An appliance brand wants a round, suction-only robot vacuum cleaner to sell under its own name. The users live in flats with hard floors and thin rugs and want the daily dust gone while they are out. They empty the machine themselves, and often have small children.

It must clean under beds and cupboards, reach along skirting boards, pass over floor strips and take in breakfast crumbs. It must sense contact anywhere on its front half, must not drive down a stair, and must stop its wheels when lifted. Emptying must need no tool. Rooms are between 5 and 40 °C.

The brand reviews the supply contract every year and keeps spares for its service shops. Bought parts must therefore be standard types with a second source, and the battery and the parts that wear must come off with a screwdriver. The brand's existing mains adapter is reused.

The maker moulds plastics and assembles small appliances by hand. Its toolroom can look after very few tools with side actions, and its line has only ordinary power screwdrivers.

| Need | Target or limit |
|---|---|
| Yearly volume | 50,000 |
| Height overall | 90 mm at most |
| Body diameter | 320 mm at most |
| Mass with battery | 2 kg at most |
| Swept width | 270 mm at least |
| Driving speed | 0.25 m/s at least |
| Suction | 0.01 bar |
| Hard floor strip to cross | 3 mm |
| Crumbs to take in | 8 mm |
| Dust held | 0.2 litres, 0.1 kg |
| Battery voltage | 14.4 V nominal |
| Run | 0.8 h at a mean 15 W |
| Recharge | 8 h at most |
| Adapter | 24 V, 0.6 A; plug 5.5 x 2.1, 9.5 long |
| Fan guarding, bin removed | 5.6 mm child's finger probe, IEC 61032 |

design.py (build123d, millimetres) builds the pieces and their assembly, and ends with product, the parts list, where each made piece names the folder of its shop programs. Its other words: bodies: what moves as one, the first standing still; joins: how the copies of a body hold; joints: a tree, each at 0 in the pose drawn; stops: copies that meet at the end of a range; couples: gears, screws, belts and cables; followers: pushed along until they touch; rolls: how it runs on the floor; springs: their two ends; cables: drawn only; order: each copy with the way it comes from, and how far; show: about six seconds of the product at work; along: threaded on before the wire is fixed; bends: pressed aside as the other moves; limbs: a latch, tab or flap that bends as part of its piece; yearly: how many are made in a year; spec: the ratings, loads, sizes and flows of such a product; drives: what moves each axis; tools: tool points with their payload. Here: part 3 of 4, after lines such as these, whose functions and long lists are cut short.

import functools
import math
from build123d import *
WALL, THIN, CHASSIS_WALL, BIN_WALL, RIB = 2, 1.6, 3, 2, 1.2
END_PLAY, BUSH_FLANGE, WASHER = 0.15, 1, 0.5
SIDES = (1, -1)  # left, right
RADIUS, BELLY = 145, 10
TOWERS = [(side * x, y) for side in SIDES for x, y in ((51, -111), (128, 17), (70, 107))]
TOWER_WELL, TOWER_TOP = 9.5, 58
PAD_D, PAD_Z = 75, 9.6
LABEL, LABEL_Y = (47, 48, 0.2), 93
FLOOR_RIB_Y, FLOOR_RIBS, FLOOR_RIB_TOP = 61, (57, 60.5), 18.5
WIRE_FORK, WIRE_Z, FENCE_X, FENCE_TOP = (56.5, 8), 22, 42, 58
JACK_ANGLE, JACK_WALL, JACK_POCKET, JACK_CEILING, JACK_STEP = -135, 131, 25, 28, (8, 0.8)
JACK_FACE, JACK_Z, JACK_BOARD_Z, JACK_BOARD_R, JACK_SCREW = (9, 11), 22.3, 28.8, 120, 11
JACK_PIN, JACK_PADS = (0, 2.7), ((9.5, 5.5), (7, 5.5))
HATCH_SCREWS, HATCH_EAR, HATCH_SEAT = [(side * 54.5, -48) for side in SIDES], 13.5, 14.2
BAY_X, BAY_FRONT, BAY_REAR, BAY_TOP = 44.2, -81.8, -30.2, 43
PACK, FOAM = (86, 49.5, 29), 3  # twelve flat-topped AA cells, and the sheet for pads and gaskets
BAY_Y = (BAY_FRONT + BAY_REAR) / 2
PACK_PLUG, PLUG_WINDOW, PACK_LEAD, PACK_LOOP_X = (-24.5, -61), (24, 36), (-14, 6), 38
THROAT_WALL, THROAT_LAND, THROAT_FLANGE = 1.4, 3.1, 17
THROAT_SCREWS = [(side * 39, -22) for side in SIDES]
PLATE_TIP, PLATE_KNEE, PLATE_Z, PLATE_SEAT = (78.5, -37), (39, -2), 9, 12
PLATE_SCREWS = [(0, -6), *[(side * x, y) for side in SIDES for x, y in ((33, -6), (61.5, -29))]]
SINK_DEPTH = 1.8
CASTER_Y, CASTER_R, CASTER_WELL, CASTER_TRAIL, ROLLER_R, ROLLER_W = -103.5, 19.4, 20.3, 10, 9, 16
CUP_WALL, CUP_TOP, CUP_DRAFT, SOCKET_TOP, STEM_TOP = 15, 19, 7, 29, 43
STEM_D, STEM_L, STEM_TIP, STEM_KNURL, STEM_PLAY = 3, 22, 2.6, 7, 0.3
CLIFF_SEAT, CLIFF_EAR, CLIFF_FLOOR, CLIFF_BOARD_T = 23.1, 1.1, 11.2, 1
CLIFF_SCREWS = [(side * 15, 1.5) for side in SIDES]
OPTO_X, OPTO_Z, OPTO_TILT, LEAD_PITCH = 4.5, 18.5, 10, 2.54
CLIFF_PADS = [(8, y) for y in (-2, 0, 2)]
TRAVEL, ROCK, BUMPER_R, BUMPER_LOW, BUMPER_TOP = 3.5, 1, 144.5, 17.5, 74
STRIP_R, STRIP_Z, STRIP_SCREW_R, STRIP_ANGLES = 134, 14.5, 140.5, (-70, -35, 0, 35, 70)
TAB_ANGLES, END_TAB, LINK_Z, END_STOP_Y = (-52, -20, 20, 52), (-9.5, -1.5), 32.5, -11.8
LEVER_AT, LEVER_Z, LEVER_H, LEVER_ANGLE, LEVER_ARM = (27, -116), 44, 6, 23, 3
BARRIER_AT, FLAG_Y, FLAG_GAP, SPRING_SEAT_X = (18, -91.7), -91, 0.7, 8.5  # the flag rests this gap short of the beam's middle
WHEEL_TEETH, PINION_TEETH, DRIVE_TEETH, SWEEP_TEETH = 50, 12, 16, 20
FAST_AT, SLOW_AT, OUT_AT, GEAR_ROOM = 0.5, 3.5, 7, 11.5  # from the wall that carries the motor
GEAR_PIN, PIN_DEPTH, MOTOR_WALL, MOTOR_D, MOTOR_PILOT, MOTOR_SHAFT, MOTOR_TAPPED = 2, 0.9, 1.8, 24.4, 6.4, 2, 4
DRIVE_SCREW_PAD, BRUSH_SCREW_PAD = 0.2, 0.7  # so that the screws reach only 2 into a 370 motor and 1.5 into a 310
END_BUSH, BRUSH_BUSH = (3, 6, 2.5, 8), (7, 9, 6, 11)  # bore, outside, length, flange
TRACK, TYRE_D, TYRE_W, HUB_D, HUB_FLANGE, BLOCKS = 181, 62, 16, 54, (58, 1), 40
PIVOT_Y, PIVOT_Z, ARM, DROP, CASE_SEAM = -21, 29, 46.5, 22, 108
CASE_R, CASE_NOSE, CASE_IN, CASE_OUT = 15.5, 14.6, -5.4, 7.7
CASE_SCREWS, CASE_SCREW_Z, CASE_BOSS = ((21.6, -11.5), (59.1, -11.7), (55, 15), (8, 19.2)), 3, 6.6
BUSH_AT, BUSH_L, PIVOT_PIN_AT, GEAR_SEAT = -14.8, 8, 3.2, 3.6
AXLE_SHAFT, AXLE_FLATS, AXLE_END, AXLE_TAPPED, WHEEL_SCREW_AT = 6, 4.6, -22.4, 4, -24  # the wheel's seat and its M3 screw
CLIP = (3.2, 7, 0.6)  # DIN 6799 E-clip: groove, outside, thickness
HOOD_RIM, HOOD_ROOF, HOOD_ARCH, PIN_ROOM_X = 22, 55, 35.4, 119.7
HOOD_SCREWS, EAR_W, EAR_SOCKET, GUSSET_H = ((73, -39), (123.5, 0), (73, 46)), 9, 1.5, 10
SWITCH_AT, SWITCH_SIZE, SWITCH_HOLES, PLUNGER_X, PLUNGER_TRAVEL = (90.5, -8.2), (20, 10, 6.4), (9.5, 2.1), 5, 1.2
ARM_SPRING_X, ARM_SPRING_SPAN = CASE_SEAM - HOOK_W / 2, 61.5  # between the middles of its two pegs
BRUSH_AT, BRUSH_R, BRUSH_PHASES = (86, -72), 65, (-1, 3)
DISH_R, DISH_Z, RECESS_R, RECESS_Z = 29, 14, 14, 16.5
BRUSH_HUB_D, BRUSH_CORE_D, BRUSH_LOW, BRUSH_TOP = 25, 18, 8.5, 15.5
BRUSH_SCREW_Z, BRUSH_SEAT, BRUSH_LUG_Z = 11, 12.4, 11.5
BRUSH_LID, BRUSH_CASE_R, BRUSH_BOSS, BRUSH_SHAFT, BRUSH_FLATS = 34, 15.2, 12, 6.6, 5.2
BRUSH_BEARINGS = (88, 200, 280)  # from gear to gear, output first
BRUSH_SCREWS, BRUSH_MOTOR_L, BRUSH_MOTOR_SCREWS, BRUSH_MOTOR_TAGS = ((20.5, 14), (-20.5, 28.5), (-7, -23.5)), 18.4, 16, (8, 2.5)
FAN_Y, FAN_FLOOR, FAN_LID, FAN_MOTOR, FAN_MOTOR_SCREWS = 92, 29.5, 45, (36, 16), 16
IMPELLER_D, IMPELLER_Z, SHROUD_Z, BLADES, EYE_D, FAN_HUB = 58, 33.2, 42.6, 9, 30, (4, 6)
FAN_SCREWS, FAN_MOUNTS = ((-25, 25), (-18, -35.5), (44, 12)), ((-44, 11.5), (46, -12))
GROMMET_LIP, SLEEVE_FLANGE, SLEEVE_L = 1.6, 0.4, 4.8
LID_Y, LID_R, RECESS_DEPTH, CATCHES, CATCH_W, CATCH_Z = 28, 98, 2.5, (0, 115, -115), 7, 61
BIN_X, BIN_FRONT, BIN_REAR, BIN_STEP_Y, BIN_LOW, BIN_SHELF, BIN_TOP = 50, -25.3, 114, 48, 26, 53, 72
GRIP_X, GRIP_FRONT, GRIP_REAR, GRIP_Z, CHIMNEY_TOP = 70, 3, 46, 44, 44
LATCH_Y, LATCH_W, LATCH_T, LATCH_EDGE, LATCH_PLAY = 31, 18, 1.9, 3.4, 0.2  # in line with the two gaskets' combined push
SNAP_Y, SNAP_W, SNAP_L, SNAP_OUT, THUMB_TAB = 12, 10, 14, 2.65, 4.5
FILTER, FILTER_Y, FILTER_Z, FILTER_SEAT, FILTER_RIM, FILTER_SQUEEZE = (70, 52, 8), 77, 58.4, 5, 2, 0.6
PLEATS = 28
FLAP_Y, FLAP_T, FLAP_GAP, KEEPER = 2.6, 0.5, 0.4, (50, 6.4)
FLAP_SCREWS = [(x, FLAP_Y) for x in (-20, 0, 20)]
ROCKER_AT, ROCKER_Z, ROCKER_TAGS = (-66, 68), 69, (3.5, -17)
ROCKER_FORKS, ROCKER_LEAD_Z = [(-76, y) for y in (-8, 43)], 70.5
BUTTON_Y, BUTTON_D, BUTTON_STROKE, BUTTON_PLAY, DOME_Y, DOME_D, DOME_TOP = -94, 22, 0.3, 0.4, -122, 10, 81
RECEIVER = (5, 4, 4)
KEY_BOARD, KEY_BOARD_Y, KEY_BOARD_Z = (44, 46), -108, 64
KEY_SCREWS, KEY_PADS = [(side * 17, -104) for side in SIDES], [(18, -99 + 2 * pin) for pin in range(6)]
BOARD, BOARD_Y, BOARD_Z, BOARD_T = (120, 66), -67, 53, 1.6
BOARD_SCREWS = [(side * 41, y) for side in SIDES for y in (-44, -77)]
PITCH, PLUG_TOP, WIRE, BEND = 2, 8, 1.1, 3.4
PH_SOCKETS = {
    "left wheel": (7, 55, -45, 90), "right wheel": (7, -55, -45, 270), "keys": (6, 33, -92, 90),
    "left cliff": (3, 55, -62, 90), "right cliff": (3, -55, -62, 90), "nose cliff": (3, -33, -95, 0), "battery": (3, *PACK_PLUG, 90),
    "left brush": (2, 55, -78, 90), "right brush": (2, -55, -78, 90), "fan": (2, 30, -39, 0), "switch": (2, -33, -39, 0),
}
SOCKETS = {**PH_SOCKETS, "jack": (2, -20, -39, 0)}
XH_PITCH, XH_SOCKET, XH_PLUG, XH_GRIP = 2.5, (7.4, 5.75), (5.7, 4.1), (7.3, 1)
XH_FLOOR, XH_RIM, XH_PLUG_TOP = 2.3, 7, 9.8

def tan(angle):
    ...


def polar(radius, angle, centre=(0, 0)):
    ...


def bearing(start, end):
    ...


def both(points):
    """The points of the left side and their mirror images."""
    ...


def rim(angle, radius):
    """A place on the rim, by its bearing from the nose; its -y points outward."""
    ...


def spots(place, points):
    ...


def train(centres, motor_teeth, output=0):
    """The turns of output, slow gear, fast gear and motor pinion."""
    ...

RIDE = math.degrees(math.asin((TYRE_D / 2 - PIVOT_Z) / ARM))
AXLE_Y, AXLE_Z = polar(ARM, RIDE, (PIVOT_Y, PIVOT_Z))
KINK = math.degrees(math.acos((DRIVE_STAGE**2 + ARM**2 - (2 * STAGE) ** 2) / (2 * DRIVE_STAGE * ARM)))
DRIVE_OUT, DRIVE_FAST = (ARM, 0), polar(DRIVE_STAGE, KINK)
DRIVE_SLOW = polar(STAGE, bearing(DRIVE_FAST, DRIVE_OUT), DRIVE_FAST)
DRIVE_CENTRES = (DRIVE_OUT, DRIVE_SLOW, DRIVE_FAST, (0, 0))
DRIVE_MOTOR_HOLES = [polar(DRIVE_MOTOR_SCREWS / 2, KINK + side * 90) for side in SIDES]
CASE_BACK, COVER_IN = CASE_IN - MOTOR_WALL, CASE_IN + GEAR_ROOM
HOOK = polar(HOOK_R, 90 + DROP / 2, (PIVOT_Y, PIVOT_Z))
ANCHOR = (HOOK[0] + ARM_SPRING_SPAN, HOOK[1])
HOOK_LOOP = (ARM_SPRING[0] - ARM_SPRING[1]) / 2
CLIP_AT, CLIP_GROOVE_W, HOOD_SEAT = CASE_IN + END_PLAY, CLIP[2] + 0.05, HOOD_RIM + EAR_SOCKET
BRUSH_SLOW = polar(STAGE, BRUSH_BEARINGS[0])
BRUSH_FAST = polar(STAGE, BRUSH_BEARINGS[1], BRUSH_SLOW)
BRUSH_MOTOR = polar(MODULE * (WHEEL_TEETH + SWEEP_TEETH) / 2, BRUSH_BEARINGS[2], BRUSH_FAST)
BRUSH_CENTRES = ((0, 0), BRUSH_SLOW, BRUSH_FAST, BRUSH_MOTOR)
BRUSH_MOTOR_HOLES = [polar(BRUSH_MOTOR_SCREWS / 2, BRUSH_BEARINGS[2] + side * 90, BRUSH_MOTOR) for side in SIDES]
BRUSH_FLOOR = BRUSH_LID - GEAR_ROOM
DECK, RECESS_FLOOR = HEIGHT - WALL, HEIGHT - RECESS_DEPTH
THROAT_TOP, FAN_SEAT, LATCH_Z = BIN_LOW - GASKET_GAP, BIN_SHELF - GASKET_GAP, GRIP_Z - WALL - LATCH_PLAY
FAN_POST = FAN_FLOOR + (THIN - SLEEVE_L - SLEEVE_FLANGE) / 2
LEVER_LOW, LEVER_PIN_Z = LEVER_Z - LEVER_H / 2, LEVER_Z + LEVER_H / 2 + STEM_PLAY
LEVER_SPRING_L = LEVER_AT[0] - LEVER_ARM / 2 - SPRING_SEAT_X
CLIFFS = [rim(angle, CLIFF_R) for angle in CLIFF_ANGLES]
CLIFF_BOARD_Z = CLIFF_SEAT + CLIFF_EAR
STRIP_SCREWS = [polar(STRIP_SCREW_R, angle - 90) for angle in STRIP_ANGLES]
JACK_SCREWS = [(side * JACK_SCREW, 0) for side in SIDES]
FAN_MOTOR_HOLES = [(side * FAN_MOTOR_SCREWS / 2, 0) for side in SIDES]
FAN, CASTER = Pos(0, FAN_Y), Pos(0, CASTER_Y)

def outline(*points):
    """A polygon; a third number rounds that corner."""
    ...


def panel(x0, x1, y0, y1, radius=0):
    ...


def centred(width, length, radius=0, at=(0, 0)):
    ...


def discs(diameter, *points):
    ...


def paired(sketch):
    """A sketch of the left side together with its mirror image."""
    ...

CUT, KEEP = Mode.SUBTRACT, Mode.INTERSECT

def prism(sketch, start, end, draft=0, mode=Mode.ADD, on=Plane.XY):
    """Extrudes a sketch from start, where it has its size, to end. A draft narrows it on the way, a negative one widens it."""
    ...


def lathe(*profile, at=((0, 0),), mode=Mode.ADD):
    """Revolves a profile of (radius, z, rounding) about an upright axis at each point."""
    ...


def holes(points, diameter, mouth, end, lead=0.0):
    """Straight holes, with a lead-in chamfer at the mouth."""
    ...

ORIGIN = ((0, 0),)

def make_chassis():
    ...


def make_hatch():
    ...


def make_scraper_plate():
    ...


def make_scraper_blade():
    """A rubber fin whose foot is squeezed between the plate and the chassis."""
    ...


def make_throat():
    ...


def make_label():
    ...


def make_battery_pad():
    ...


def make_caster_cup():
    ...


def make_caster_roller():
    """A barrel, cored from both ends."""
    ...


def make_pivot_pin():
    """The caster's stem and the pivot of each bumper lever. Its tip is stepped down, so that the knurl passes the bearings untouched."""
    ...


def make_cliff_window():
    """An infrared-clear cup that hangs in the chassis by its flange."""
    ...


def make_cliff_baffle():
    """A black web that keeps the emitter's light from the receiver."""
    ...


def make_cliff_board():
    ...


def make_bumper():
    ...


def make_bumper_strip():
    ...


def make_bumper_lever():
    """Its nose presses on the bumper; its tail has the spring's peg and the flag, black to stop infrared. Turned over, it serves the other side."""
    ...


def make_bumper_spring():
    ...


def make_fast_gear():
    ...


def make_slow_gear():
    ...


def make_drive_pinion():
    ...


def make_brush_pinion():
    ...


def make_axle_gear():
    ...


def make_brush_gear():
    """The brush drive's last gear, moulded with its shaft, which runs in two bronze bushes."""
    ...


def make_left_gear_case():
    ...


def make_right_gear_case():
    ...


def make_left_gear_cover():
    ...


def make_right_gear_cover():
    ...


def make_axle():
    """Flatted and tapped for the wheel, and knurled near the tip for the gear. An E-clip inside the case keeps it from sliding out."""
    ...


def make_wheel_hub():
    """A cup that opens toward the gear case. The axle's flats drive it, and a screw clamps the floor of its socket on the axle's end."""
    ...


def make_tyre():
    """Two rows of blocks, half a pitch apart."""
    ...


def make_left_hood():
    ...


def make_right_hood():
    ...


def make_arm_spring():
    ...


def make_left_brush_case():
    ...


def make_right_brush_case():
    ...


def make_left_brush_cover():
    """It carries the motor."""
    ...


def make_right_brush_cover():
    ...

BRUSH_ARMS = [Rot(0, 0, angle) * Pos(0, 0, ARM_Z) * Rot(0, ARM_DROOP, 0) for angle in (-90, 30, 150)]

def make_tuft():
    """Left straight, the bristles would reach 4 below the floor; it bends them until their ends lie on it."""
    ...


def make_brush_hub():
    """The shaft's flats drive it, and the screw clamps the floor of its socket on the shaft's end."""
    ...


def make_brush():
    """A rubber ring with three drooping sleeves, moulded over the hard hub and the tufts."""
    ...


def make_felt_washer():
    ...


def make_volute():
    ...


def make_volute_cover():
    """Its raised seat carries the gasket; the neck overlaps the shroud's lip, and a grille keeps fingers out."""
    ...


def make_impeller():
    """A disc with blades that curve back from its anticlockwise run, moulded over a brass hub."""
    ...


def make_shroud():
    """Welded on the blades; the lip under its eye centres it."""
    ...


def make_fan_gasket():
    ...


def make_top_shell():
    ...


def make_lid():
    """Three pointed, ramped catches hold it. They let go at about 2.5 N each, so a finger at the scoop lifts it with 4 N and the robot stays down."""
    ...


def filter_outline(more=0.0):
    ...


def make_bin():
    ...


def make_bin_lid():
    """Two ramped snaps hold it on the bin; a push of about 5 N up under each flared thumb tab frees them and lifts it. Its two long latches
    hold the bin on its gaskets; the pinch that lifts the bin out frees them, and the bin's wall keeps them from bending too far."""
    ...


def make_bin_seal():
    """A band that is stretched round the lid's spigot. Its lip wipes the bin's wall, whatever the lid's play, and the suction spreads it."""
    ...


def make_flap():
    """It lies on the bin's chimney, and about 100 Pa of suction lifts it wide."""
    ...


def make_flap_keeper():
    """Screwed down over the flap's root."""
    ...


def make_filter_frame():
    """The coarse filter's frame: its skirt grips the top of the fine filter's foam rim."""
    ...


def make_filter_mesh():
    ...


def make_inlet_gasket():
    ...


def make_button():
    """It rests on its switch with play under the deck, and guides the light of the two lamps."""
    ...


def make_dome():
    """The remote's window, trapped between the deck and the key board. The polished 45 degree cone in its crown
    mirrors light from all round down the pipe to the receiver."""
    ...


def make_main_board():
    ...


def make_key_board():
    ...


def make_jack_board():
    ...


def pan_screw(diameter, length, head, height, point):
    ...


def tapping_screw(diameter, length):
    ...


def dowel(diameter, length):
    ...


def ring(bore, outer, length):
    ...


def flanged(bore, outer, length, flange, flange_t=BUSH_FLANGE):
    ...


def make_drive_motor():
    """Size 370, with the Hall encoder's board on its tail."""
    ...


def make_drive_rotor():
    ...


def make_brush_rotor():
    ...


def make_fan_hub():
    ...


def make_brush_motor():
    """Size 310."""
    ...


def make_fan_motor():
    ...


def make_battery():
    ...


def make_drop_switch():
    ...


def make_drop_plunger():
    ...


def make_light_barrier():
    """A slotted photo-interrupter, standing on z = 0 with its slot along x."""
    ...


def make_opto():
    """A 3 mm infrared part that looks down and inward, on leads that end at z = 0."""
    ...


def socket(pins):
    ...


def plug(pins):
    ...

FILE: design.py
def make_xh_socket():
    """JST B2B-XH-A."""
    with BuildPart() as part:
        prism(centred(*XH_SOCKET), 0, XH_RIM)
        prism(centred(*XH_PLUG) + centred(XH_PITCH, 2, at=(0, -XH_PLUG[1] / 2)), XH_FLOOR, XH_RIM, mode=CUT)
    return part.part


def make_xh_plug():
    """JST XHP-2."""
    width, depth = XH_PLUG[0], XH_PLUG[1] + 0.04
    with BuildPart() as part:
        prism(centred(width, depth) + centred(XH_PITCH, 1, at=(0, -depth / 2)), XH_FLOOR, XH_PLUG_TOP)
        prism(centred(XH_GRIP[0], depth), XH_PLUG_TOP - XH_GRIP[1], XH_PLUG_TOP)
    return part.part


def make_jack():
    """A 5.5 x 2.1 board jack that hangs under z = 0 and opens toward -y."""
    axis, face = JACK_Z - JACK_BOARD_Z, JACK_PIN[1] - 13.7
    with BuildPart() as part:
        prism(panel(-JACK_FACE[0] / 2, JACK_FACE[0] / 2, face, face + 3.4), 0, -JACK_FACE[1])
        prism(discs(8, (0, axis)) + panel(-4, 4, axis, 0), -face - 3.4, -face - 14.4, on=Plane.XZ)
        prism(discs(6.3, (0, axis)) - discs(2, (0, axis)), -face, -face - 9, mode=CUT, on=Plane.XZ)
    return part.part


def make_clip():
    groove, outer, thickness = CLIP
    with BuildPart() as part:
        prism(discs(outer) - discs(groove) - panel(0, outer, -0.44 * groove, 0.44 * groove), 0, thickness)
    return part.part


def make_rocker():
    with BuildPart() as part:
        prism(centred(19, 12.7), 0, -11)
        prism(centred(21, 15), 0, 2)
        prism(outline((-7.8, 2), (7.8, 2), (8, 5), (0, 3.1), (-8, 2.6)), -5, 5, on=Plane.XZ)
        prism(paired(centred(0.8, 4.8, at=(ROCKER_TAGS[0], 0))), -11, ROCKER_TAGS[1])
    return part.part


def make_key_switch():
    with BuildPart() as part:
        prism(centred(6, 6), 0, 3.5)
        holes(ORIGIN, 3.6, 3.5, 1.5 - BUTTON_STROKE)
    return part.part


def make_receiver():
    """Surface-mounted, with its lens looking up."""
    width, depth, height = RECEIVER
    with BuildPart() as part:
        prism(centred(width, depth), 0, height - 1.5)
        lathe((0, height - 1.5), (1.6, height - 1.5), (1.6, height, 1.4), (0, height))
    return part.part


def make_grommet():
    low, top = -GROMMET_LIP, THIN + GROMMET_LIP
    with BuildPart() as part:
        lathe((2, low), (4.2, low, 0.5), (4.2, 0), (3, 0), (3, THIN), (4.2, THIN), (4.2, top, 0.5), (2, top))
    return part.part


def make_filter_rim():
    with BuildPart() as part:
        prism(filter_outline() - filter_outline(-FILTER_RIM), 0, FILTER[2])
    return part.part


def make_hepa_filter():
    """Pleated paper in a card frame."""
    width, depth, height = FILTER[0] - 2 * FILTER_RIM, FILTER[1] - 2 * FILTER_RIM, FILTER[2]
    folds = [(width * (k / PLEATS - 1) / 2, 0.3 + (height - 1.8) * (k % 2)) for k in range(2 * PLEATS + 1)]
    with BuildPart() as part:
        prism(outline(*folds, *[(x, z + 1.2) for x, z in reversed(folds)]), -FILTER_Y - depth / 2, -FILTER_Y + depth / 2, on=Plane.XZ)
        prism(filter_outline(-FILTER_RIM - 0.3), 0, height, mode=KEEP)
        prism(filter_outline(-FILTER_RIM) - filter_outline(-FILTER_RIM - 0.6), 0, height)
    return part.part


# Places
HERE, OVER = Location(), Rot(180, 0, 0)
ALONG_X = Rot(0, 90, 0)

JACK_PLACE, ROCKER_PLACE = rim(JACK_ANGLE, JACK_BOARD_R), Pos(*ROCKER_AT, ROCKER_Z) * Rot(0, 0, 90)
BOARD_TOP, KEY_TOP = BOARD_Z + BOARD_T, KEY_BOARD_Z + BOARD_T
DRIVE_TURNS = train(DRIVE_CENTRES, DRIVE_TEETH)
BRUSH_TURNS = {side: train(BRUSH_CENTRES, SWEEP_TEETH, side * phase) for side, phase in zip(SIDES, BRUSH_PHASES)}


def arm(side):
    return Plane((side * CASE_SEAM, PIVOT_Y, PIVOT_Z), x_dir=(0, *polar(1, RIDE)), z_dir=(1, 0, 0)).location


def in_arm(side, point, z, turn=0):
    """A place in a wheel's gear case, with z outboard."""
    return arm(side) * Pos(*point, side * z) * Rot(0, 0, turn) * (HERE if side > 0 else OVER)


def in_brush(side, point, z, turn=0):
    """A place in a brush drive."""
    return Pos(side * (BRUSH_AT[0] + point[0]), BRUSH_AT[1] + point[1], z) * Rot(0, 0, side * turn)


def brush_place(side):
    return in_brush(side, (0, 0), 0, BRUSH_TURNS[side][0])


def switch_place(side):
    return Pos(side * SWITCH_AT[0], SWITCH_AT[1], HOOD_ROOF) * (HERE if side > 0 else Pos(0, 0, SWITCH_SIZE[2]) * Rot(0, 180, 0))


def socket_place(name):
    """The battery's socket hangs under the board, over the window in the bay."""
    _, x, y, turn = SOCKETS[name]
    return Pos(x, y, BOARD_Z) * Rot(0, 0, turn) * OVER if name == "battery" else Pos(x, y, BOARD_TOP) * Rot(0, 0, turn)


def socket_places(pins):
    return [socket_place(name) for name in PH_SOCKETS if SOCKETS[name][0] == pins]


def drive_motor_place(side):
    return in_arm(side, (0, 0), CASE_BACK, KINK + 90)


def brush_motor_place(side):
    return in_brush(side, BRUSH_MOTOR, BRUSH_LID + MOTOR_WALL, BRUSH_BEARINGS[2] + 90) * OVER


def down(points, z):
    """Screws that go in from above."""
    return [Pos(*point, z) for point in points]


def up(points, z):
    return [Pos(*point, z) * OVER for point in points]


# Screws, group by group
SCREWS = {
    "Black screw 2.9x9.5": {"case": up(TOWERS, TOWER_TOP - WALL)},
    "Screw 2.9x9.5": {
        "hatch": up(HATCH_SCREWS, HATCH_SEAT - THIN),
        "brush": up(both([BRUSH_AT]), BRUSH_SCREW_Z),
        "hood": down(both(HOOD_SCREWS), HOOD_SEAT + WALL),
        "board": down(BOARD_SCREWS, BOARD_TOP),
    },
    "Screw 2.9x13": {
        "fan": down(spots(FAN, FAN_MOUNTS), FAN_POST + SLEEVE_L + WASHER),
        "brush drive": down(both(spots(Pos(*BRUSH_AT), BRUSH_SCREWS)), BRUSH_LID + MOTOR_WALL),
    },
    "Screw 2.2x6.5": {
        "scraper": up(PLATE_SCREWS, PLATE_Z + SINK_DEPTH),
        "throat": down(THROAT_SCREWS, THROAT_FLANGE + WALL),
        "strip": up(STRIP_SCREWS, STRIP_Z + SINK_DEPTH),
        "cliff": down([spot for place in CLIFFS for spot in spots(place, CLIFF_SCREWS)], CLIFF_BOARD_Z + CLIFF_BOARD_T),
        "jack": down(spots(JACK_PLACE, JACK_SCREWS), JACK_BOARD_Z + BOARD_T),
        "keys": up(KEY_SCREWS, KEY_BOARD_Z),
        "volute": down(spots(FAN, FAN_SCREWS), FAN_LID + THIN),
        "flap": down(FLAP_SCREWS, CHIMNEY_TOP + FLAP_GAP + THIN),
    },
    "Screw 2.2x9.5": {"gear case": [in_arm(side, point, CASE_SCREW_Z) for side in SIDES for point in CASE_SCREWS]},
    "Screw 2.2x13": {"switch": down(both([(SWITCH_AT[0] - SWITCH_HOLES[0] / 2, SWITCH_AT[1] + SWITCH_HOLES[1])]), HOOD_ROOF + SWITCH_SIZE[2])},
    "Screw M3x4": {
        "drive motor": [in_arm(side, point, CASE_IN + DRIVE_SCREW_PAD) for side in SIDES for point in DRIVE_MOTOR_HOLES],
        "wheel": [in_arm(side, DRIVE_OUT, WHEEL_SCREW_AT) * OVER for side in SIDES],
    },
    "Screw M2x4": {
        "brush motor": [in_brush(side, point, BRUSH_LID - BRUSH_SCREW_PAD) * OVER for side in SIDES for point in BRUSH_MOTOR_HOLES],
        "fan motor": down(spots(FAN, FAN_MOTOR_HOLES), FAN_FLOOR + THIN),
    },
}


def screws(name, shape):
    return [place * shape for places in SCREWS[name].values() for place in places]


if __name__ == "__main__":
    fast_gear, slow_gear, pivot_pin, opto = make_fast_gear(), make_slow_gear(), make_pivot_pin(), make_opto()
    axle_gear, brush_gear, drive_pinion, brush_pinion = make_axle_gear(), make_brush_gear(), make_drive_pinion(), make_brush_pinion()
    wheel_z = TRACK / 2 - CASE_SEAM
    assembly = Compound(children=[
        HERE * make_chassis(),  # Chassis-1
        HERE * make_top_shell(),  # Top shell-1
        HERE * make_lid(),  # Lid-1
        HERE * make_hatch(),  # Battery hatch-1
        HERE * make_scraper_plate(),  # Scraper plate-1
        HERE * make_scraper_blade(),  # Scraper blade-1
        HERE * make_throat(),  # Inlet throat-1
        Pos(0, LABEL_Y, PAD_Z) * make_label(),  # Rating label-1
        Pos(0, BAY_Y, BELLY + WALL) * make_battery(),  # Battery-1
        *[Pos(0, BAY_Y + side * 15, BAY_TOP - FOAM) * make_battery_pad() for side in SIDES],  # Battery pad
        CASTER * make_caster_cup(),  # Caster cup-1
        CASTER * Pos(0, CASTER_TRAIL, ROLLER_R) * ALONG_X * make_caster_roller(),  # Caster roller-1
        CASTER * Pos(-11, CASTER_TRAIL, ROLLER_R) * ALONG_X * dowel(2, 22),  # Caster axle-1
        CASTER * Pos(0, 0, SOCKET_TOP - 0.5) * ring(3.2, 7, 0.5),  # Thrust washer-1
        CASTER * Pos(0, 0, STEM_TOP + STEM_PLAY) * pivot_pin,  # Pivot pin-1
        *[Pos(*point, LEVER_PIN_Z) * pivot_pin for point in both([LEVER_AT])],  # Pivot pin
        HERE * make_bumper(),  # Bumper-1
        HERE * make_bumper_strip(),  # Bumper strip-1
        *[Pos(side * LEVER_AT[0], LEVER_AT[1], LEVER_Z) * Rot(0, 90 - side * 90, 0) * make_bumper_lever() for side in SIDES],  # Bumper lever
        *[Pos(side * SPRING_SEAT_X, CASTER_Y, LEVER_Z) * Rot(0, side * 90, 0) * make_bumper_spring() for side in SIDES],  # Bumper spring
        *[place * make_cliff_window() for place in CLIFFS],  # Cliff window
        *[place * make_cliff_baffle() for place in CLIFFS],  # Cliff baffle
        *[place * Pos(0, 0, CLIFF_BOARD_Z) * make_cliff_board() for place in CLIFFS],  # Cliff board
        *[place * Pos(OPTO_X, 0, CLIFF_BOARD_Z) * opto for place in CLIFFS],  # Infrared emitter
        *[place * Pos(-OPTO_X, 0, CLIFF_BOARD_Z) * Rot(0, 0, 180) * opto for place in CLIFFS],  # Phototransistor
        arm(1) * make_left_gear_case(),  # Left gear case-1
        arm(-1) * make_right_gear_case(),  # Right gear case-1
        arm(1) * make_left_gear_cover(),  # Left gear cover-1
        arm(-1) * make_right_gear_cover(),  # Right gear cover-1
        HERE * make_left_hood(),  # Left hood-1
        HERE * make_right_hood(),  # Right hood-1
        *[drive_motor_place(side) * make_drive_motor() for side in SIDES],  # Drive motor
        *[in_arm(side, (0, 0), CASE_BACK, DRIVE_TURNS[3]) * make_drive_rotor() for side in SIDES],  # Drive rotor
        *[in_arm(side, (0, 0), CASE_IN + 0.2, DRIVE_TURNS[3]) * drive_pinion for side in SIDES],  # Drive pinion
        *[in_arm(side, DRIVE_FAST, CASE_IN + FAST_AT, DRIVE_TURNS[2]) * fast_gear for side in SIDES],  # Fast gear
        *[in_arm(side, DRIVE_SLOW, CASE_IN + SLOW_AT, DRIVE_TURNS[1]) * slow_gear for side in SIDES],  # Slow gear
        *[in_arm(side, DRIVE_OUT, CASE_IN + OUT_AT) * axle_gear for side in SIDES],  # Axle gear
        *[in_arm(side, DRIVE_OUT, 0) * make_axle() for side in SIDES],  # Axle
        *[in_arm(side, DRIVE_OUT, CLIP_AT, 180) * make_clip() for side in SIDES],  # Axle clip
        *[in_arm(side, DRIVE_OUT, wheel_z) * make_wheel_hub() for side in SIDES],  # Wheel hub
        *[in_arm(side, DRIVE_OUT, wheel_z) * make_tyre() for side in SIDES],  # Tyre
        *[in_arm(side, DRIVE_OUT, BUSH_AT) * ring(4, 7, BUSH_L) for side in SIDES],  # Axle bush
        *[in_arm(side, DRIVE_OUT, COVER_IN - BUSH_FLANGE) * flanged(*END_BUSH) for side in SIDES],  # End bush
        *[in_arm(side, (0, 0), PIVOT_PIN_AT) * dowel(4, 8) for side in SIDES],  # Arm pin
        *[in_arm(side, DRIVE_FAST, CASE_IN - PIN_DEPTH) * dowel(GEAR_PIN, 12) for side in SIDES],  # Short gear pin
        *[in_arm(side, DRIVE_SLOW, CASE_IN - PIN_DEPTH - 1) * dowel(GEAR_PIN, 14) for side in SIDES],  # Long gear pin
        *[Pos(side * ARM_SPRING_X, HOOK[0] - HOOK_LOOP, HOOK[1]) * Rot(-90, 0, 0) * make_arm_spring() for side in SIDES],  # Arm spring
        *[switch_place(side) * make_drop_switch() for side in SIDES],  # Drop switch
        *[switch_place(side) * Pos(PLUNGER_X, -SWITCH_SIZE[1] / 2, SWITCH_SIZE[2] / 2) * Rot(90, 0, 0) * make_drop_plunger() for side in SIDES],  # Drop plunger
        in_brush(1, (0, 0), 0) * make_left_brush_case(),  # Left brush case-1
        in_brush(-1, (0, 0), 0) * make_right_brush_case(),  # Right brush case-1
        in_brush(1, (0, 0), 0) * make_left_brush_cover(),  # Left brush cover-1
        in_brush(-1, (0, 0), 0) * make_right_brush_cover(),  # Right brush cover-1
        *[brush_motor_place(side) * make_brush_motor() for side in SIDES],  # Brush motor
        *[in_brush(side, BRUSH_MOTOR, BRUSH_LID + MOTOR_WALL, BRUSH_TURNS[side][3]) * OVER * make_brush_rotor() for side in SIDES],  # Brush rotor
        *[in_brush(side, BRUSH_MOTOR, BRUSH_LID - 0.2, BRUSH_TURNS[side][3]) * OVER * brush_pinion for side in SIDES],  # Brush pinion
        *[in_brush(side, BRUSH_FAST, BRUSH_LID - FAST_AT, BRUSH_TURNS[side][2]) * OVER * fast_gear for side in SIDES],  # Fast gear
        *[in_brush(side, BRUSH_SLOW, BRUSH_LID - SLOW_AT, BRUSH_TURNS[side][1]) * OVER * slow_gear for side in SIDES],  # Slow gear
        *[brush_place(side) * brush_gear for side in SIDES],  # Brush gear
        *[in_brush(side, BRUSH_FAST, BRUSH_LID + PIN_DEPTH) * OVER * dowel(GEAR_PIN, 12) for side in SIDES],  # Short gear pin
        *[in_brush(side, BRUSH_SLOW, BRUSH_LID + PIN_DEPTH) * OVER * dowel(GEAR_PIN, 14) for side in SIDES],  # Long gear pin
        *[in_brush(side, (0, 0), BRUSH_LID - BUSH_FLANGE) * flanged(*END_BUSH) for side in SIDES],  # End bush
        *[in_brush(side, (0, 0), BRUSH_FLOOR + BUSH_FLANGE) * OVER * flanged(*BRUSH_BUSH) for side in SIDES],  # Brush bush
        *[in_brush(side, (0, 0), BRUSH_TOP) * make_felt_washer() for side in SIDES],  # Felt washer
        *[brush_place(side) * make_brush_hub() for side in SIDES],  # Brush hub
        *[brush_place(side) * make_brush() for side in SIDES],  # Side brush
        *[brush_place(side) * sleeve * make_tuft() for side in SIDES for sleeve in BRUSH_ARMS],  # Bristle tuft
        FAN * make_volute(),  # Volute-1
        FAN * make_volute_cover(),  # Volute cover-1
        FAN * make_impeller(),  # Impeller-1
        FAN * Pos(0, 0, IMPELLER_Z) * make_fan_hub(),  # Impeller hub-1
        FAN * make_shroud(),  # Impeller shroud-1
        FAN * Pos(0, 0, FAN_FLOOR) * make_fan_motor(),  # Fan motor-1
        FAN * Pos(0, 0, FAN_FLOOR - 15) * dowel(MOTOR_SHAFT, 25),  # Fan rotor-1
        *[FAN * Pos(*point, FAN_FLOOR) * make_grommet() for point in FAN_MOUNTS],  # Fan grommet
        *[FAN * Pos(*point, FAN_POST) * flanged(3, 4, SLEEVE_L, 8, SLEEVE_FLANGE) for point in FAN_MOUNTS],  # Grommet sleeve
        *[FAN * Pos(*point, FAN_POST + SLEEVE_L) * ring(3.2, 7, WASHER) for point in FAN_MOUNTS],  # Washer
        FAN * Pos(0, 0, FAN_SEAT) * make_fan_gasket(),  # Fan gasket-1
        Pos(0, 0, THROAT_TOP) * make_inlet_gasket(),  # Inlet gasket-1
        HERE * make_bin(),  # Dust bin-1
        HERE * make_bin_lid(),  # Bin lid-1
        HERE * make_bin_seal(),  # Bin seal-1
        Pos(0, 0, CHIMNEY_TOP) * make_flap(),  # Inlet flap-1
        Pos(0, 0, CHIMNEY_TOP + FLAP_GAP) * make_flap_keeper(),  # Flap keeper-1
        Pos(0, 0, FILTER_Z) * make_hepa_filter(),  # HEPA filter-1
        Pos(0, 0, FILTER_Z) * make_filter_rim(),  # Filter rim-1
        HERE * make_filter_frame(),  # Filter frame-1
        Pos(0, 0, FILTER_Z + FILTER[2] + THIN) * make_filter_mesh(),  # Filter mesh-1
        Pos(0, 0, BOARD_Z) * make_main_board(),  # Main board-1
        *[Pos(*point, BOARD_Z) * OVER * make_light_barrier() for point in both([BARRIER_AT])],  # Light barrier
        *[place * socket(7) for place in socket_places(7)],  # Socket 7-way
        *[place * socket(6) for place in socket_places(6)],  # Socket 6-way
        *[place * socket(3) for place in socket_places(3)],  # Socket 3-way
        *[place * socket(2) for place in socket_places(2)],  # Socket 2-way
        *[place * plug(7) for place in socket_places(7)],  # Plug 7-way
        *[place * plug(6) for place in socket_places(6)],  # Plug 6-way
        *[place * plug(3) for place in socket_places(3)],  # Plug 3-way
        *[place * plug(2) for place in socket_places(2)],  # Plug 2-way
        socket_place("jack") * make_xh_socket(),  # Socket XH 2-way-1
        socket_place("jack") * make_xh_plug(),  # Plug XH 2-way-1
        Pos(0, 0, KEY_BOARD_Z) * make_key_board(),  # Key board-1
        Pos(0, BUTTON_Y, KEY_TOP) * make_key_switch(),  # Key switch-1
        Pos(0, BUTTON_Y, KEY_TOP + 1.5) * dowel(3.5, 3.5),  # Key plunger-1
        Pos(0, BUTTON_Y) * make_button(),  # Start button-1
        Pos(0, DOME_Y, KEY_TOP) * make_receiver(),  # Remote receiver-1
        Pos(0, DOME_Y) * make_dome(),  # Receiver dome-1
        JACK_PLACE * Pos(0, 0, JACK_BOARD_Z) * make_jack_board(),  # Jack board-1
        JACK_PLACE * Pos(0, 0, JACK_BOARD_Z) * make_jack(),  # Charging jack-1
        ROCKER_PLACE * make_rocker(),  # Power switch-1
        *screws("Black screw 2.9x9.5", tapping_screw(2.9, 9.5)),  # Black screw 2.9x9.5
        *screws("Screw 2.9x9.5", tapping_screw(2.9, 9.5)),  # Screw 2.9x9.5
        *screws("Screw 2.9x13", tapping_screw(2.9, 13)),  # Screw 2.9x13
        *screws("Screw 2.2x6.5", tapping_screw(2.2, 6.5)),  # Screw 2.2x6.5
        *screws("Screw 2.2x9.5", tapping_screw(2.2, 9.5)),  # Screw 2.2x9.5
        *screws("Screw 2.2x13", tapping_screw(2.2, 13)),  # Screw 2.2x13
        *screws("Screw M3x4", pan_screw(3, 4, 5.6, 2.4, 0.35)),  # Screw M3x4
        *screws("Screw M2x4", pan_screw(2, 4, 4, 1.6, 0.25)),  # Screw M2x4
    ])


# The product


def made(material, finish, *names, **more):
    return {name: {"folder": name.lower().replace(" ", "_"), "material": material, "finish": finish, **more} for name in names}


def bought(what, finish, material, grams, **more):
    return {"bought": what, "finish": finish, "material": material, "grams": grams, **more}


def motor(name, rotor, what, grams, screws_apart, thread, pitch):
    tapped = [{"male": False, "d": thread, "pitch": pitch, "from": [side * screws_apart / 2, 0, 0], "to": [side * screws_apart / 2, 0, -MOTOR_TAPPED]}
              for side in SIDES]
    return {name: bought(what, "zinc steel", "steel", grams[0], threads=tapped), rotor: bought(what, "dark grey plastic", "steel", grams[1])}


def copies(name, first, last=None):
    return [f"{name}-{number}" for number in range(first, (last or first) + 1)]


def screwed(group, share=0, shares=1):
    """The copies of a group of screws, or one of its equal shares."""
    for name, groups in SCREWS.items():
        if group in groups:
            before = sum(len(groups[other]) for other in list(groups)[: list(groups).index(group)])
            count = len(groups[group]) // shares
            return copies(name, before + share * count + 1, before + (share + 1) * count)


def put(names, way=None, travel=30, **more):
    step = {"put": [names] if isinstance(names, str) else names, **more}
    return {**step, "from": list(way), "travel": travel} if way else step


def group(name, *steps):
    return {"group": name, "steps": list(steps)}


def hinge(name, on, at, axis, **more):
    return {"name": name, "type": "hinge", "on": on, "moves": name, "at": list(at), "axis": list(axis), **more}


def slide(name, on, at, axis, stroke, **more):
    return {**hinge(name, on, at, axis, **more), "type": "slide", "range": [0, stroke]}


ABOVE, BELOW, ACROSS = (0, 0, 1), (0, 0, -1), (1, 0, 0)
WHITE, BLACK, GREY, NATURAL = "#f6f6f6 plastic", "#1c1c1e plastic", "#a9abae plastic", "#efece2 plastic"
STAGE_RATIO, FLAP_ROOT, CATCH_BEND, LATCH_BEND, SNAP_BEND = WHEEL_TEETH / PINION_TEETH, FLAP_Y - KEEPER[1] / 2 - 0.3, 4.6, 2.9, 4.2
CATCH_NAMES = dict(zip(("front catch", "left catch", "right catch"), CATCHES))
SOCKET_NAMES = {name: f"{pins}-way-{sum(other[0] == pins for other in list(PH_SOCKETS.values())[: index + 1])}"
                for index, (name, (pins, *_)) in enumerate(PH_SOCKETS.items())} | {"jack": "XH 2-way-1"}
TOP_SOCKETS = [copy for name, copy in SOCKET_NAMES.items() if name != "battery"]

bodies = {
    "frame": ["Chassis-1"],
    "caster": ["Caster cup-1", "Caster axle-1", "Pivot pin-1"],
    "roller": ["Caster roller-1"],
    "bumper": ["Bumper-1", "Bumper strip-1", *screwed("strip")],
    "fan": ["Fan rotor-1", "Impeller-1", "Impeller hub-1", "Impeller shroud-1"],
    "lid": ["Lid-1"],
    "bin": ["Dust bin-1", "Bin lid-1", "Bin seal-1", "Inlet flap-1", "Flap keeper-1", "HEPA filter-1", "Filter rim-1",
            "Filter frame-1", "Filter mesh-1", *screwed("flap")],
    "button": ["Start button-1", "Key plunger-1"],  # the plunger stays behind when the button lifts in its play
}
joints = [
    hinge("caster", "frame", (0, CASTER_Y, SOCKET_TOP), ABOVE),
    hinge("roller", "caster", (0, CASTER_Y + CASTER_TRAIL, ROLLER_R), ACROSS),
    # The bumper floats on two slotted links and rocks about whichever post it hangs on
    {**hinge("bumper", "frame", (0, LEVER_AT[1], LINK_Z), (0, 1, 0)), "type": "turn-slide", "about": list(ABOVE),
     "range": {"slide": [0, TRAVEL], "turn": [-ROCK, ROCK]},
     "after": {"bumper.slide": round(LEVER_AT[0] * tan(ROCK), 2)}},
    hinge("fan", "frame", (0, FAN_Y, IMPELLER_Z), ABOVE),
    {**slide("button", "frame", (0, BUTTON_Y, DECK), BELOW, BUTTON_STROKE), "range": [-BUTTON_PLAY, BUTTON_STROKE]},
    # No hand works the lid's catches: a pull on the lid cams them aside
    slide("lid", "frame", (0, LID_Y, DECK), ABOVE, 60, comes_out=True, holds_by="hand", after=dict.fromkeys(CATCH_NAMES, CATCH_BEND)),
    slide("bin", "frame", (0, LATCH_Y, BIN_LOW), ABOVE, 55, comes_out=True, holds_by="hand",
          after={"lid": 60, "left latch": LATCH_BEND, "right latch": LATCH_BEND}),
]
joins = [
    ["Rating label-1", "Chassis-1", "glue"],
    ["Caster axle-1", "Caster cup-1", "snap"], ["Pivot pin-1", "Caster cup-1", "press"],
    ["Impeller hub-1", "Fan rotor-1", "press"], ["Impeller-1", "Impeller hub-1", "overmould"], ["Impeller shroud-1", "Impeller-1", "weld"],
    ["Fan gasket-1", "Volute cover-1", "glue"], ["Inlet gasket-1", "Inlet throat-1", "glue"],
    ["Bin lid-1", "Dust bin-1", "snap"], ["Bin seal-1", "Bin lid-1", "press"], ["Filter rim-1", "Dust bin-1", "press"],
    ["Filter frame-1", "Filter rim-1", "press"], ["Filter mesh-1", "Filter frame-1", "weld"],
    ["Key switch-1", "Key board-1", "solder"], ["Remote receiver-1", "Key board-1", "solder"], ["Charging jack-1", "Jack board-1", "solder"],
    ["Power switch-1", "Top shell-1", "snap"],
    *[[f"{part}-{n}", f"Cliff board-{n}", "solder"] for part in ("Infrared emitter", "Phototransistor") for n in (1, 2, 3)],
    *[[f"Socket {name}", "Main board-1", "solder"] for name in SOCKET_NAMES.values()],
    *[[f"Plug {name}", f"Socket {name}", "press"] for name in SOCKET_NAMES.values()],  # they hold by a friction lock
]
stops = [
    *[{"joint": "bumper.slide", "at": at, "between": ["Bumper-1", "Chassis-1"]} for at in (0, TRAVEL)],
    {"joint": "button", "at": -BUTTON_PLAY, "between": ["Start button-1", "Top shell-1"]},
    {"joint": "button", "at": BUTTON_STROKE, "between": ["Key plunger-1", "Key switch-1"]},
]
limbs = [  # each bends along its length
    {"name": "flap", "of": "Inlet flap-1", "box": [[-BIN_X, BIN_FRONT, -1], [BIN_X, FLAP_ROOT, 2]],
     "at": [0, FLAP_ROOT, CHIMNEY_TOP + FLAP_T], "axis": [-1, 0, 0], "range": [0, 60]},
    *[{"name": name, "of": "Lid-1", "box": [[x - 5, y - 5, CATCH_Z - 6], [x + 5, y + 5, DECK - 0.6]],
       "at": [x, y, DECK - 0.6], "axis": [*polar(1, angle), 0], "range": [0, CATCH_BEND]}
      for name, angle in CATCH_NAMES.items() for x, y in [polar(LID_R - 0.7, angle - 90, (0, LID_Y))]],
    *[{"name": f"{hand} snap", "of": "Bin lid-1", "at": [side * (BIN_X + SNAP_OUT - RIB / 2), SNAP_Y, BIN_TOP - 0.5],
       "axis": [0, -side, 0], "range": [0, SNAP_BEND],
       "box": [[side * (BIN_X + 4) - 4, SNAP_Y - SNAP_W / 2 - 1, BIN_TOP - SNAP_L - THUMB_TAB - 4],
               [side * (BIN_X + 4) + 4, SNAP_Y + SNAP_W / 2 + 1, BIN_TOP - 0.5]]}
      for side, hand in zip(SIDES, ("left", "right"))],
    *[{"name": f"{hand} latch", "of": "Bin lid-1", "at": [side * (BIN_X + 0.8 + LATCH_T / 2), LATCH_Y, BIN_TOP - 0.5],
       "axis": [0, side, 0], "range": [0, LATCH_BEND],
       "box": [[side * (BIN_X + 3) - 2.5, LATCH_Y - LATCH_W / 2 - 1, LATCH_Z - 4],
               [side * (BIN_X + 3) + 2.5, LATCH_Y + LATCH_W / 2 + 1, BIN_TOP - 0.5]]}
      for side, hand in zip(SIDES, ("left", "right"))],
]
drives = [{"joint": "fan", "by": ["Fan motor-1", "Fan rotor-1"], "rated": 0.005, "peak": 0.008, "speed": 13000 * 6}]
couples, followers, springs, drive_steps, module_steps = [], [], [], [], []

for n, (side, hand) in enumerate(zip(SIDES, ("left", "right")), 1):
    name, out, inward, share = hand.capitalize(), (side, 0, 0), (-side, 0, 0), (n - 1, 2)
    case, cover, hood, tufts = f"{name} gear case-1", f"{name} gear cover-1", f"{name} hood-1", copies("Bristle tuft", 3 * n - 2, 3 * n)
    swing, wheel, brush, lever, plunger = (f"{hand} {part}" for part in ("arm", "wheel", "brush", "lever", "plunger"))
    bodies |= {
        swing: [case, cover, *[f"{part}-{n}" for part in ("Drive motor", "Axle bush", "End bush", "Arm pin", "Short gear pin", "Long gear pin")],
                *screwed("gear case", *share), *screwed("drive motor", *share)],
        wheel: [*[f"{part}-{n}" for part in ("Tyre", "Wheel hub", "Axle", "Axle clip", "Axle gear")], *screwed("wheel", *share)],
        brush: [f"Side brush-{n}", f"Brush hub-{n}", f"Brush gear-{n}", f"Felt washer-{n}", *tufts, *screwed("brush", *share)],
        lever: [f"Bumper lever-{n}"],
        plunger: [f"Drop plunger-{n}"],
    }
    joints += [
        hinge(swing, "frame", (side * CASE_SEAM, PIVOT_Y, PIVOT_Z), (-1, 0, 0), range=[0, DROP], lifted=True),
        hinge(wheel, swing, (side * TRACK / 2, AXLE_Y, AXLE_Z), ACROSS),
        hinge(brush, "frame", (side * BRUSH_AT[0], BRUSH_AT[1], RECESS_Z), (0, 0, -side)),
        hinge(lever, "frame", (side * LEVER_AT[0], LEVER_AT[1], LEVER_Z), (0, 0, side), range=[0, 10]),
        slide(plunger, "frame", (side * (SWITCH_AT[0] + PLUNGER_X), SWITCH_AT[1], HOOD_ROOF + SWITCH_SIZE[2] / 2), (0, 1, 0), PLUNGER_TRAVEL),
    ]
    # Three spur stages from each motor: 54.3 to 1 at a wheel, 43.4 to 1 at a brush
    for output, kind, gear, number, on, motor_teeth in ((wheel, "Drive", "Axle gear", n, swing, DRIVE_TEETH),
        (brush, "Brush", "Brush gear", n + 2, "frame", SWEEP_TEETH)):
        names = [output, f"{output} slow gear", f"{output} fast gear", f"{output} rotor"]
        gears = [f"{gear}-{n}", f"Slow gear-{number}", f"Fast gear-{number}", f"{kind} pinion-{n}"]
        for k, ratio in enumerate((STAGE_RATIO, STAGE_RATIO, WHEEL_TEETH / motor_teeth), 1):
            place = in_arm(side, DRIVE_CENTRES[k], CASE_IN) if output == wheel else in_brush(side, BRUSH_CENTRES[k], BRUSH_LID)
            bodies[names[k]] = [gears[k]]
            joints.append(hinge(names[k], on, place.position, ACROSS if output == wheel else (0, 0, -side)))
            couples.append({"follows": names[k], "drive": names[k - 1], "ratio": -ratio, "between": [gears[k], gears[k - 1]]})
        bodies[names[3]].append(f"{kind} rotor-{n}")
        joins.append([gears[3], f"{kind} rotor-{n}", "press"])
    drives += [
        {"joint": wheel, "by": [f"Drive motor-{n}", f"Drive rotor-{n}"], "rated": 0.08, "peak": 0.2, "speed": 85 * 6},
        {"joint": brush, "by": [f"Brush motor-{n}", f"Brush rotor-{n}"], "rated": 0.03, "peak": 0.08, "speed": 160 * 6},
    ]
    joins += [
        [f"Tyre-{n}", f"Wheel hub-{n}", "overmould"], [f"Axle gear-{n}", f"Axle-{n}", "press"],
        [f"Axle bush-{n}", case, "press"], [f"End bush-{n}", cover, "press"], [f"Arm pin-{n}", cover, "press"],
        [f"Brush bush-{n}", f"{name} brush case-1", "press"], [f"End bush-{n + 2}", f"{name} brush cover-1", "press"],
        *[[f"Side brush-{n}", insert, "overmould"] for insert in (f"Brush hub-{n}", *tufts)], [f"Axle clip-{n}", f"Axle-{n}", "snap"],
        [f"Pivot pin-{n + 1}", "Chassis-1", "press"], [f"Battery pad-{n}", "Chassis-1", "glue"], [f"Light barrier-{n}", "Main board-1", "solder"],
    ]
    stops += [{"joint": swing, "at": angle, "between": [case, hood]} for angle in (0, DROP)]
    followers += [
        {"joint": lever, "between": [f"Bumper lever-{n}", "Bumper-1"], "toward": -1},
        {"joint": plunger, "between": [f"Drop plunger-{n}", case], "toward": -1},
    ]
    springs += [
        {"copy": f"Arm spring-{n}", "from": [swing, [side * ARM_SPRING_X, HOOK[0] - HOOK_LOOP, HOOK[1]]],
         "to": ["frame", [side * ARM_SPRING_X, ANCHOR[0] + HOOK_LOOP, ANCHOR[1]]]},
        {"copy": f"Bumper spring-{n}", "from": ["frame", [side * SPRING_SEAT_X, CASTER_Y, LEVER_Z]],
         "to": [lever, [side * (SPRING_SEAT_X + LEVER_SPRING_L), CASTER_Y, LEVER_Z]]},
    ]
    module_steps += [
        group(f"{hand} road wheel", put(f"Wheel hub-{n}"), put(f"Tyre-{n}", inward)),
        group(f"{hand} cover", put(cover), put(f"End bush-{n}", inward, 15), put(f"Arm pin-{n}", out, 15)),
        group(
            f"{hand} arm", put(case), put(f"Axle bush-{n}", inward), put([f"Drive motor-{n}", f"Drive rotor-{n}"], inward, 45),
            put(screwed("drive motor", *share), out),
            put(f"Drive pinion-{n}", out), put([f"Short gear pin-{n}", f"Long gear pin-{n}"], out),
            put(f"Axle-{n}", inward, 40), put(f"Axle clip-{n}", path=[[0, *polar(7, RIDE)], [side * 20, 0, 0]]),
            put(f"Fast gear-{n}", out), put(f"Slow gear-{n}", out),
            put(f"Axle gear-{n}", out), put(f"@{hand} cover", out), put(screwed("gear case", *share), out),
            put(f"@{hand} road wheel", inward, 60), put(screwed("wheel", *share), inward),
        ),
        # The arm is laid in the chassis's saddles; the hood closes its bearings before the spring is hooked on
        put(f"@{hand} arm", ABOVE, 70), put(hood, ABOVE, 70), put(screwed("hood", *share), ABOVE, 60),
        put([f"Drop switch-{n}", f"Drop plunger-{n}"], ABOVE), put(screwed("switch", *share), ABOVE), put(f"Arm spring-{n}", ABOVE),
    ]
    drive_steps += [
        group(f"{hand} brush motor", put(f"{name} brush cover-1"), put(f"End bush-{n + 2}", BELOW),
              put([f"Brush motor-{n}", f"Brush rotor-{n}"], ABOVE), put(screwed("brush motor", *share), BELOW), put(f"Brush pinion-{n}", BELOW)),
        group(
            f"{hand} brush drive", put(f"{name} brush case-1"), put([f"Brush bush-{n}", f"Short gear pin-{n + 2}", f"Long gear pin-{n + 2}"], ABOVE),
            put(f"Brush gear-{n}", ABOVE),
            put(f"Slow gear-{n + 2}", ABOVE), put(f"Fast gear-{n + 2}", ABOVE), put(f"@{hand} brush motor", ABOVE),
        ),
        put(f"@{hand} brush drive", ABOVE, 60), put(screwed("brush drive", *share), ABOVE, 40),
    ]

order = [
    put("Chassis-1"),
    group("caster", put("Caster cup-1"), group("roller", put("Caster roller-1"), put("Caster axle-1", ACROSS)),
          put("@roller", BELOW), put("Thrust washer-1", ABOVE)),
    put("@caster", BELOW), put("Pivot pin-1", ABOVE, 40),
    put(copies("Cliff window", 1, 3), ABOVE, 60), put(copies("Cliff baffle", 1, 3), ABOVE, 60),
    *[step for n in (1, 2, 3) for step in (
        group(f"cliff sensor {n}", put(f"Cliff board-{n}"), put([f"Infrared emitter-{n}", f"Phototransistor-{n}"], BELOW)),
        put(f"@cliff sensor {n}", ABOVE, 60))],
    put(screwed("cliff"), ABOVE, 40),
    put("Inlet throat-1", ABOVE, 60), put(screwed("throat"), ABOVE, 40), put("Inlet gasket-1", ABOVE, 40),
    put("Scraper blade-1", BELOW), put("Scraper plate-1", BELOW), put(screwed("scraper"), BELOW),
    group("jack", put("Jack board-1"), put("Charging jack-1", BELOW)), put("@jack", ABOVE, 50), put(screwed("jack"), ABOVE, 40),
    *drive_steps, *module_steps,
    put("Bumper-1", ABOVE, 70), put("Bumper strip-1", BELOW), put(screwed("strip"), BELOW),
    put(copies("Bumper lever", 1, 2), ABOVE, 50), put(copies("Pivot pin", 2, 3), ABOVE, 60), put(copies("Bumper spring", 1, 2), ABOVE, 50),
    group("board", put("Main board-1"), put([*copies("Light barrier", 1, 2), f"Socket {SOCKET_NAMES['battery']}"], BELOW),
          put([f"Socket {name}" for name in TOP_SOCKETS], ABOVE)),
    put("@board", ABOVE, 50), put(screwed("board"), ABOVE),
    group("impeller", put("Impeller hub-1"), put("Impeller-1", ABOVE), put("Impeller shroud-1", ABOVE)),
    group(
        "fan", put("Volute-1"), put(["Fan motor-1", "Fan rotor-1"], BELOW), put(screwed("fan motor"), ABOVE),
        put("@impeller", ABOVE), put("Volute cover-1", ABOVE),
        put(screwed("volute"), ABOVE), put("Fan gasket-1", ABOVE),
        *[put(f"Fan grommet-{n}", (*polar(1, bearing((0, 0), point)), 0), 15) for n, point in enumerate(FAN_MOUNTS, 1)],
        put(copies("Grommet sleeve", 1, 2), BELOW),
    ),
    put("@fan", ABOVE, 70), put(copies("Washer", 1, 2), ABOVE, 50), put(screwed("fan"), ABOVE, 50),
    # The rocker comes with its lead, whose plug passes through the cut-out; the lead is then laid in the top shell's forks
    group("keys", put("Key board-1"), put(["Key switch-1", "Key plunger-1"], ABOVE), put("Remote receiver-1", ABOVE)),
    group("top", put("Top shell-1"), put("Power switch-1", ABOVE), put(["Start button-1", "Receiver dome-1"], BELOW, 60),
          put("@keys", BELOW, 60), put(screwed("keys"), BELOW, 50)),
    # The looped leads of keys and rocker reach their sockets while the top shell is held 100 above its place
    put([f"Plug {name}" for name in TOP_SOCKETS], ABOVE),
    put("@top", ABOVE, 80), put(screwed("case"), BELOW, 70),
    put([*copies("Battery pad", 1, 2), f"Plug {SOCKET_NAMES['battery']}"], BELOW, 50), put("Battery-1", BELOW, 50),
    put("Battery hatch-1", BELOW), put(screwed("hatch"), BELOW), put("Rating label-1", BELOW),
    put(copies("Felt washer", 1, 2), BELOW),
    *[step for n in (1, 2) for step in (
        group(f"brush {n}", put([f"Brush hub-{n}", *copies("Bristle tuft", 3 * n - 2, 3 * n)]), put(f"Side brush-{n}", ABOVE)),
        put(f"@brush {n}", BELOW))],
    put(screwed("brush"), BELOW),
    group("coarse filter", put("Filter frame-1"), put("Filter mesh-1", ABOVE)),
    group("sealed lid", put("Bin lid-1"), put("Bin seal-1", BELOW, 35)),
    group("bin", put("Dust bin-1"), put("Inlet flap-1", ABOVE, 40), put("Flap keeper-1", ABOVE, 40), put(screwed("flap"), ABOVE, 40),
          put(["HEPA filter-1", "Filter rim-1"], ABOVE), put("@coarse filter", ABOVE), put("@sealed lid", ABOVE, 40)),
    put("@bin", ABOVE, 70),
    put("Lid-1", ABOVE),
]


# Wiring. A bead of hot-melt glue relieves each soldered end


def lead(colour, corners, last_body="frame"):
    """One wire along a line of corners, each bent to BEND."""
    ways = [(end - start).normalized() for start, end in zip(corners, corners[1:])]
    points = [(corners[0], ways[0])]
    for corner, before, after in zip(corners[1:], ways, ways[1:]):
        reach = BEND * tan(before.get_angle(after) / 2)
        points += [(corner - before * reach, before), (corner + after * reach, after)]
    points.append((corners[-1], ways[-1]))
    through = [["frame", [round(value, 2) for value in point], [round(value, 3) for value in way]] for point, way in points]
    through[-1][0] = last_body
    return {"d": WIRE, "finish": f"{colour} plastic", "through": through}


def terminals(place, points, stub):
    """Where wires end on a part, in the order of its pins, each with the corner at which it turns toward it."""
    return [[(place * Pos(*point) * Pos(*offset)).position for offset in (stub, (0, 0, 0))] for point in points]


def harness(name, colours, way, spread, ends, first=0, rise=BEND + 0.6, last_body="frame"):
    """Wires from a plug's pins, side by side along a way, to their terminals."""
    count = SOCKETS[name][0]
    pitch, top = (PITCH, PLUG_TOP) if name in PH_SOCKETS else (XH_PITCH, XH_PLUG_TOP)
    pins = terminals(socket_place(name), [(pitch * (pin - (count - 1) / 2), 0, top) for pin in range(count)], (0, 0, rise))[first:]
    shifts = [Vector(spread) * (wire - (len(colours) - 1) / 2) for wire in range(len(colours))]
    return [lead(colour, [pin[1], pin[0], *[Vector(corner) + shift for corner in way], *end], last_body)
            for colour, pin, shift, end in zip(colours, pins, shifts, ends)]


PAIR, CLIFF_WIRES = ("red", "black"), ("red", "#7a1420", "black")
LOOM_Z, BACK_Y, FORK_X = BOARD_TOP + PLUG_TOP + BEND + 0.6, BOARD_Y + BOARD[1] / 2 + 1.7, WIRE_FORK[0]
LOOP_X, KEYS_Y = 78, SOCKETS["keys"][2]  # the leads of key board and rocker are looped, so that the top shell lifts 100 off their plugs
ROCKER_LOOP_Y, (ROCKER_LEAD_X, ROCKER_DROP_Y) = -72, (ROCKER_FORKS[1][0], ROCKER_FORKS[1][1] + 7)
PACK_LEAD_Z, JACK_LEAD_Z = BOARD_Z - PLUG_TOP - BEND - 0.02, LOOM_Z + XH_PLUG_TOP - PLUG_TOP
FAN_X, JACK_X, ROCKER_X = (SOCKETS[name][1] for name in ("fan", "jack", "switch"))
CLIFF_ENDS = [terminals(place * Pos(0, 0, CLIFF_BOARD_Z + CLIFF_BOARD_T), CLIFF_PADS, (0, 0, 13)) for place in CLIFFS]

# Rails
#   24 V 0.6 A    mains adapter, jack board, plug "jack"; a current source charges at a steady 0.23 A, with the switch on or off;
#                 the controller reads the pack's voltage ahead of the switch, and its thermistor, to allow the charge and to end it
#   14.4 V 2 A    NiMH pack, plug "battery" (plus, thermistor, minus), 2 A fuse, rocker switch on plug "switch", which cuts all drives
#   5 V 0.1 A     78M05 on the main board: controller, sensors and lamps. The adapter feeds it, or the pack through a latch that the start key
#                 sets and the controller drops when idle or at 12 V; the pack then gives under 0.05 mA
# Loads and inputs
#   wheel motors, 0.33 A peak each   one DRV8870 bridge each, pulsed down to 12 V; plugs "left wheel" and "right wheel", pinned alike:
#                                    motor, motor, 5 V, ground, Hall output, and the drop switch's common and NC (swapped on the right), which part as the wheel drops
#   brush motors, 0.3 A peak each    one MOSFET each over a common shunt; plugs "left brush" and "right brush"
#   fan, 0.65 A                      MOSFET; plug "fan"
#   cliff sensors                    pulsed emitter supply and an analogue input each; plugs "left cliff", "right cliff" and "nose cliff"
#   bumper                           two light barriers under the main board
#   start key, remote, lamps         key board; plug "keys"
cables = [
    # The pack's lead is folded on top of it, and is long enough to lay the pack aside while it is plugged in
    *[harness("battery", [colour], [(PACK_LOOP_X + wider, PACK_PLUG[1] - wider, PACK_LEAD_Z)], (0, 0, 0),
              terminals(Pos(PACK_LEAD[0], BAY_Y + PACK_LEAD[1], PACK_LEAD_Z), [(0, wider)], (PACK_LOOP_X - PACK_LEAD[0] + wider, 0, 0)),
              pin, BEND + 0.02)[0]
      for pin, (colour, wider) in enumerate((("red", PITCH), ("white", 0), ("black", -PITCH)))],
    *harness("keys", ("red", "white", "yellow", "green", "blue", "black"),
             [(LOOP_X, KEYS_Y, LOOM_Z - 0.5), (LOOP_X, KEYS_Y, DECK - 1.9)], (0, PITCH, 0),
             terminals(Pos(0, 0, KEY_TOP), KEY_PADS, (0, 0, DECK - 1.9 - KEY_TOP)), rise=BEND + 0.1),
    *harness(
        "nose cliff", CLIFF_WIRES, [(-33, -106, LOOM_Z), (-12, -123, 52), (-10, -135.5, 30), (16, -135.5, 30), (16, -135.5, 38.4)],
        (0.6, 1.1, 0), CLIFF_ENDS[0]),
    *harness(
        "fan", PAIR, [(FAN_X, BACK_Y, LOOM_Z), (FAN_X, BACK_Y, 49), (FORK_X, BACK_Y, 49), (FORK_X, -8, WIRE_Z), (FORK_X, FLOOR_RIB_Y, WIRE_Z)],
        (1.2, 1.2, 1.2),
        terminals(Pos(0, FAN_Y - FAN_MOTOR[0] / 2 - 2, WIRE_Z), [(shift, 0, shift) for shift in (-0.6, 0.6)], (0, -8, 0))),
    *harness(
        "jack", PAIR, [(JACK_X, BACK_Y, JACK_LEAD_Z), (JACK_X, BACK_Y, 47.5), (-FORK_X, BACK_Y, 47.5),
                       (-FORK_X, -8, WIRE_Z), (-FORK_X, 40, WIRE_Z), (-62, 72, 38)], (1.2, 0, -1.2),
        terminals(JACK_PLACE * Pos(0, 0, JACK_BOARD_Z + BOARD_T), JACK_PADS, (0, 0, 8))),
    *harness(
        "switch", ("red", "red"), [(ROCKER_X, ROCKER_LOOP_Y, ROCKER_LEAD_Z), (ROCKER_LEAD_X, ROCKER_LOOP_Y, ROCKER_LEAD_Z),
                                   (ROCKER_LEAD_X, ROCKER_DROP_Y, ROCKER_LEAD_Z), (ROCKER_LEAD_X, ROCKER_DROP_Y, 46)], (-1.2, -1.2, -1.2),
        terminals(ROCKER_PLACE, [(side * ROCKER_TAGS[0], 0, ROCKER_TAGS[1]) for side in SIDES], (0, 0, -6)), rise=ROCKER_LEAD_Z - BOARD_TOP - PLUG_TOP),
]
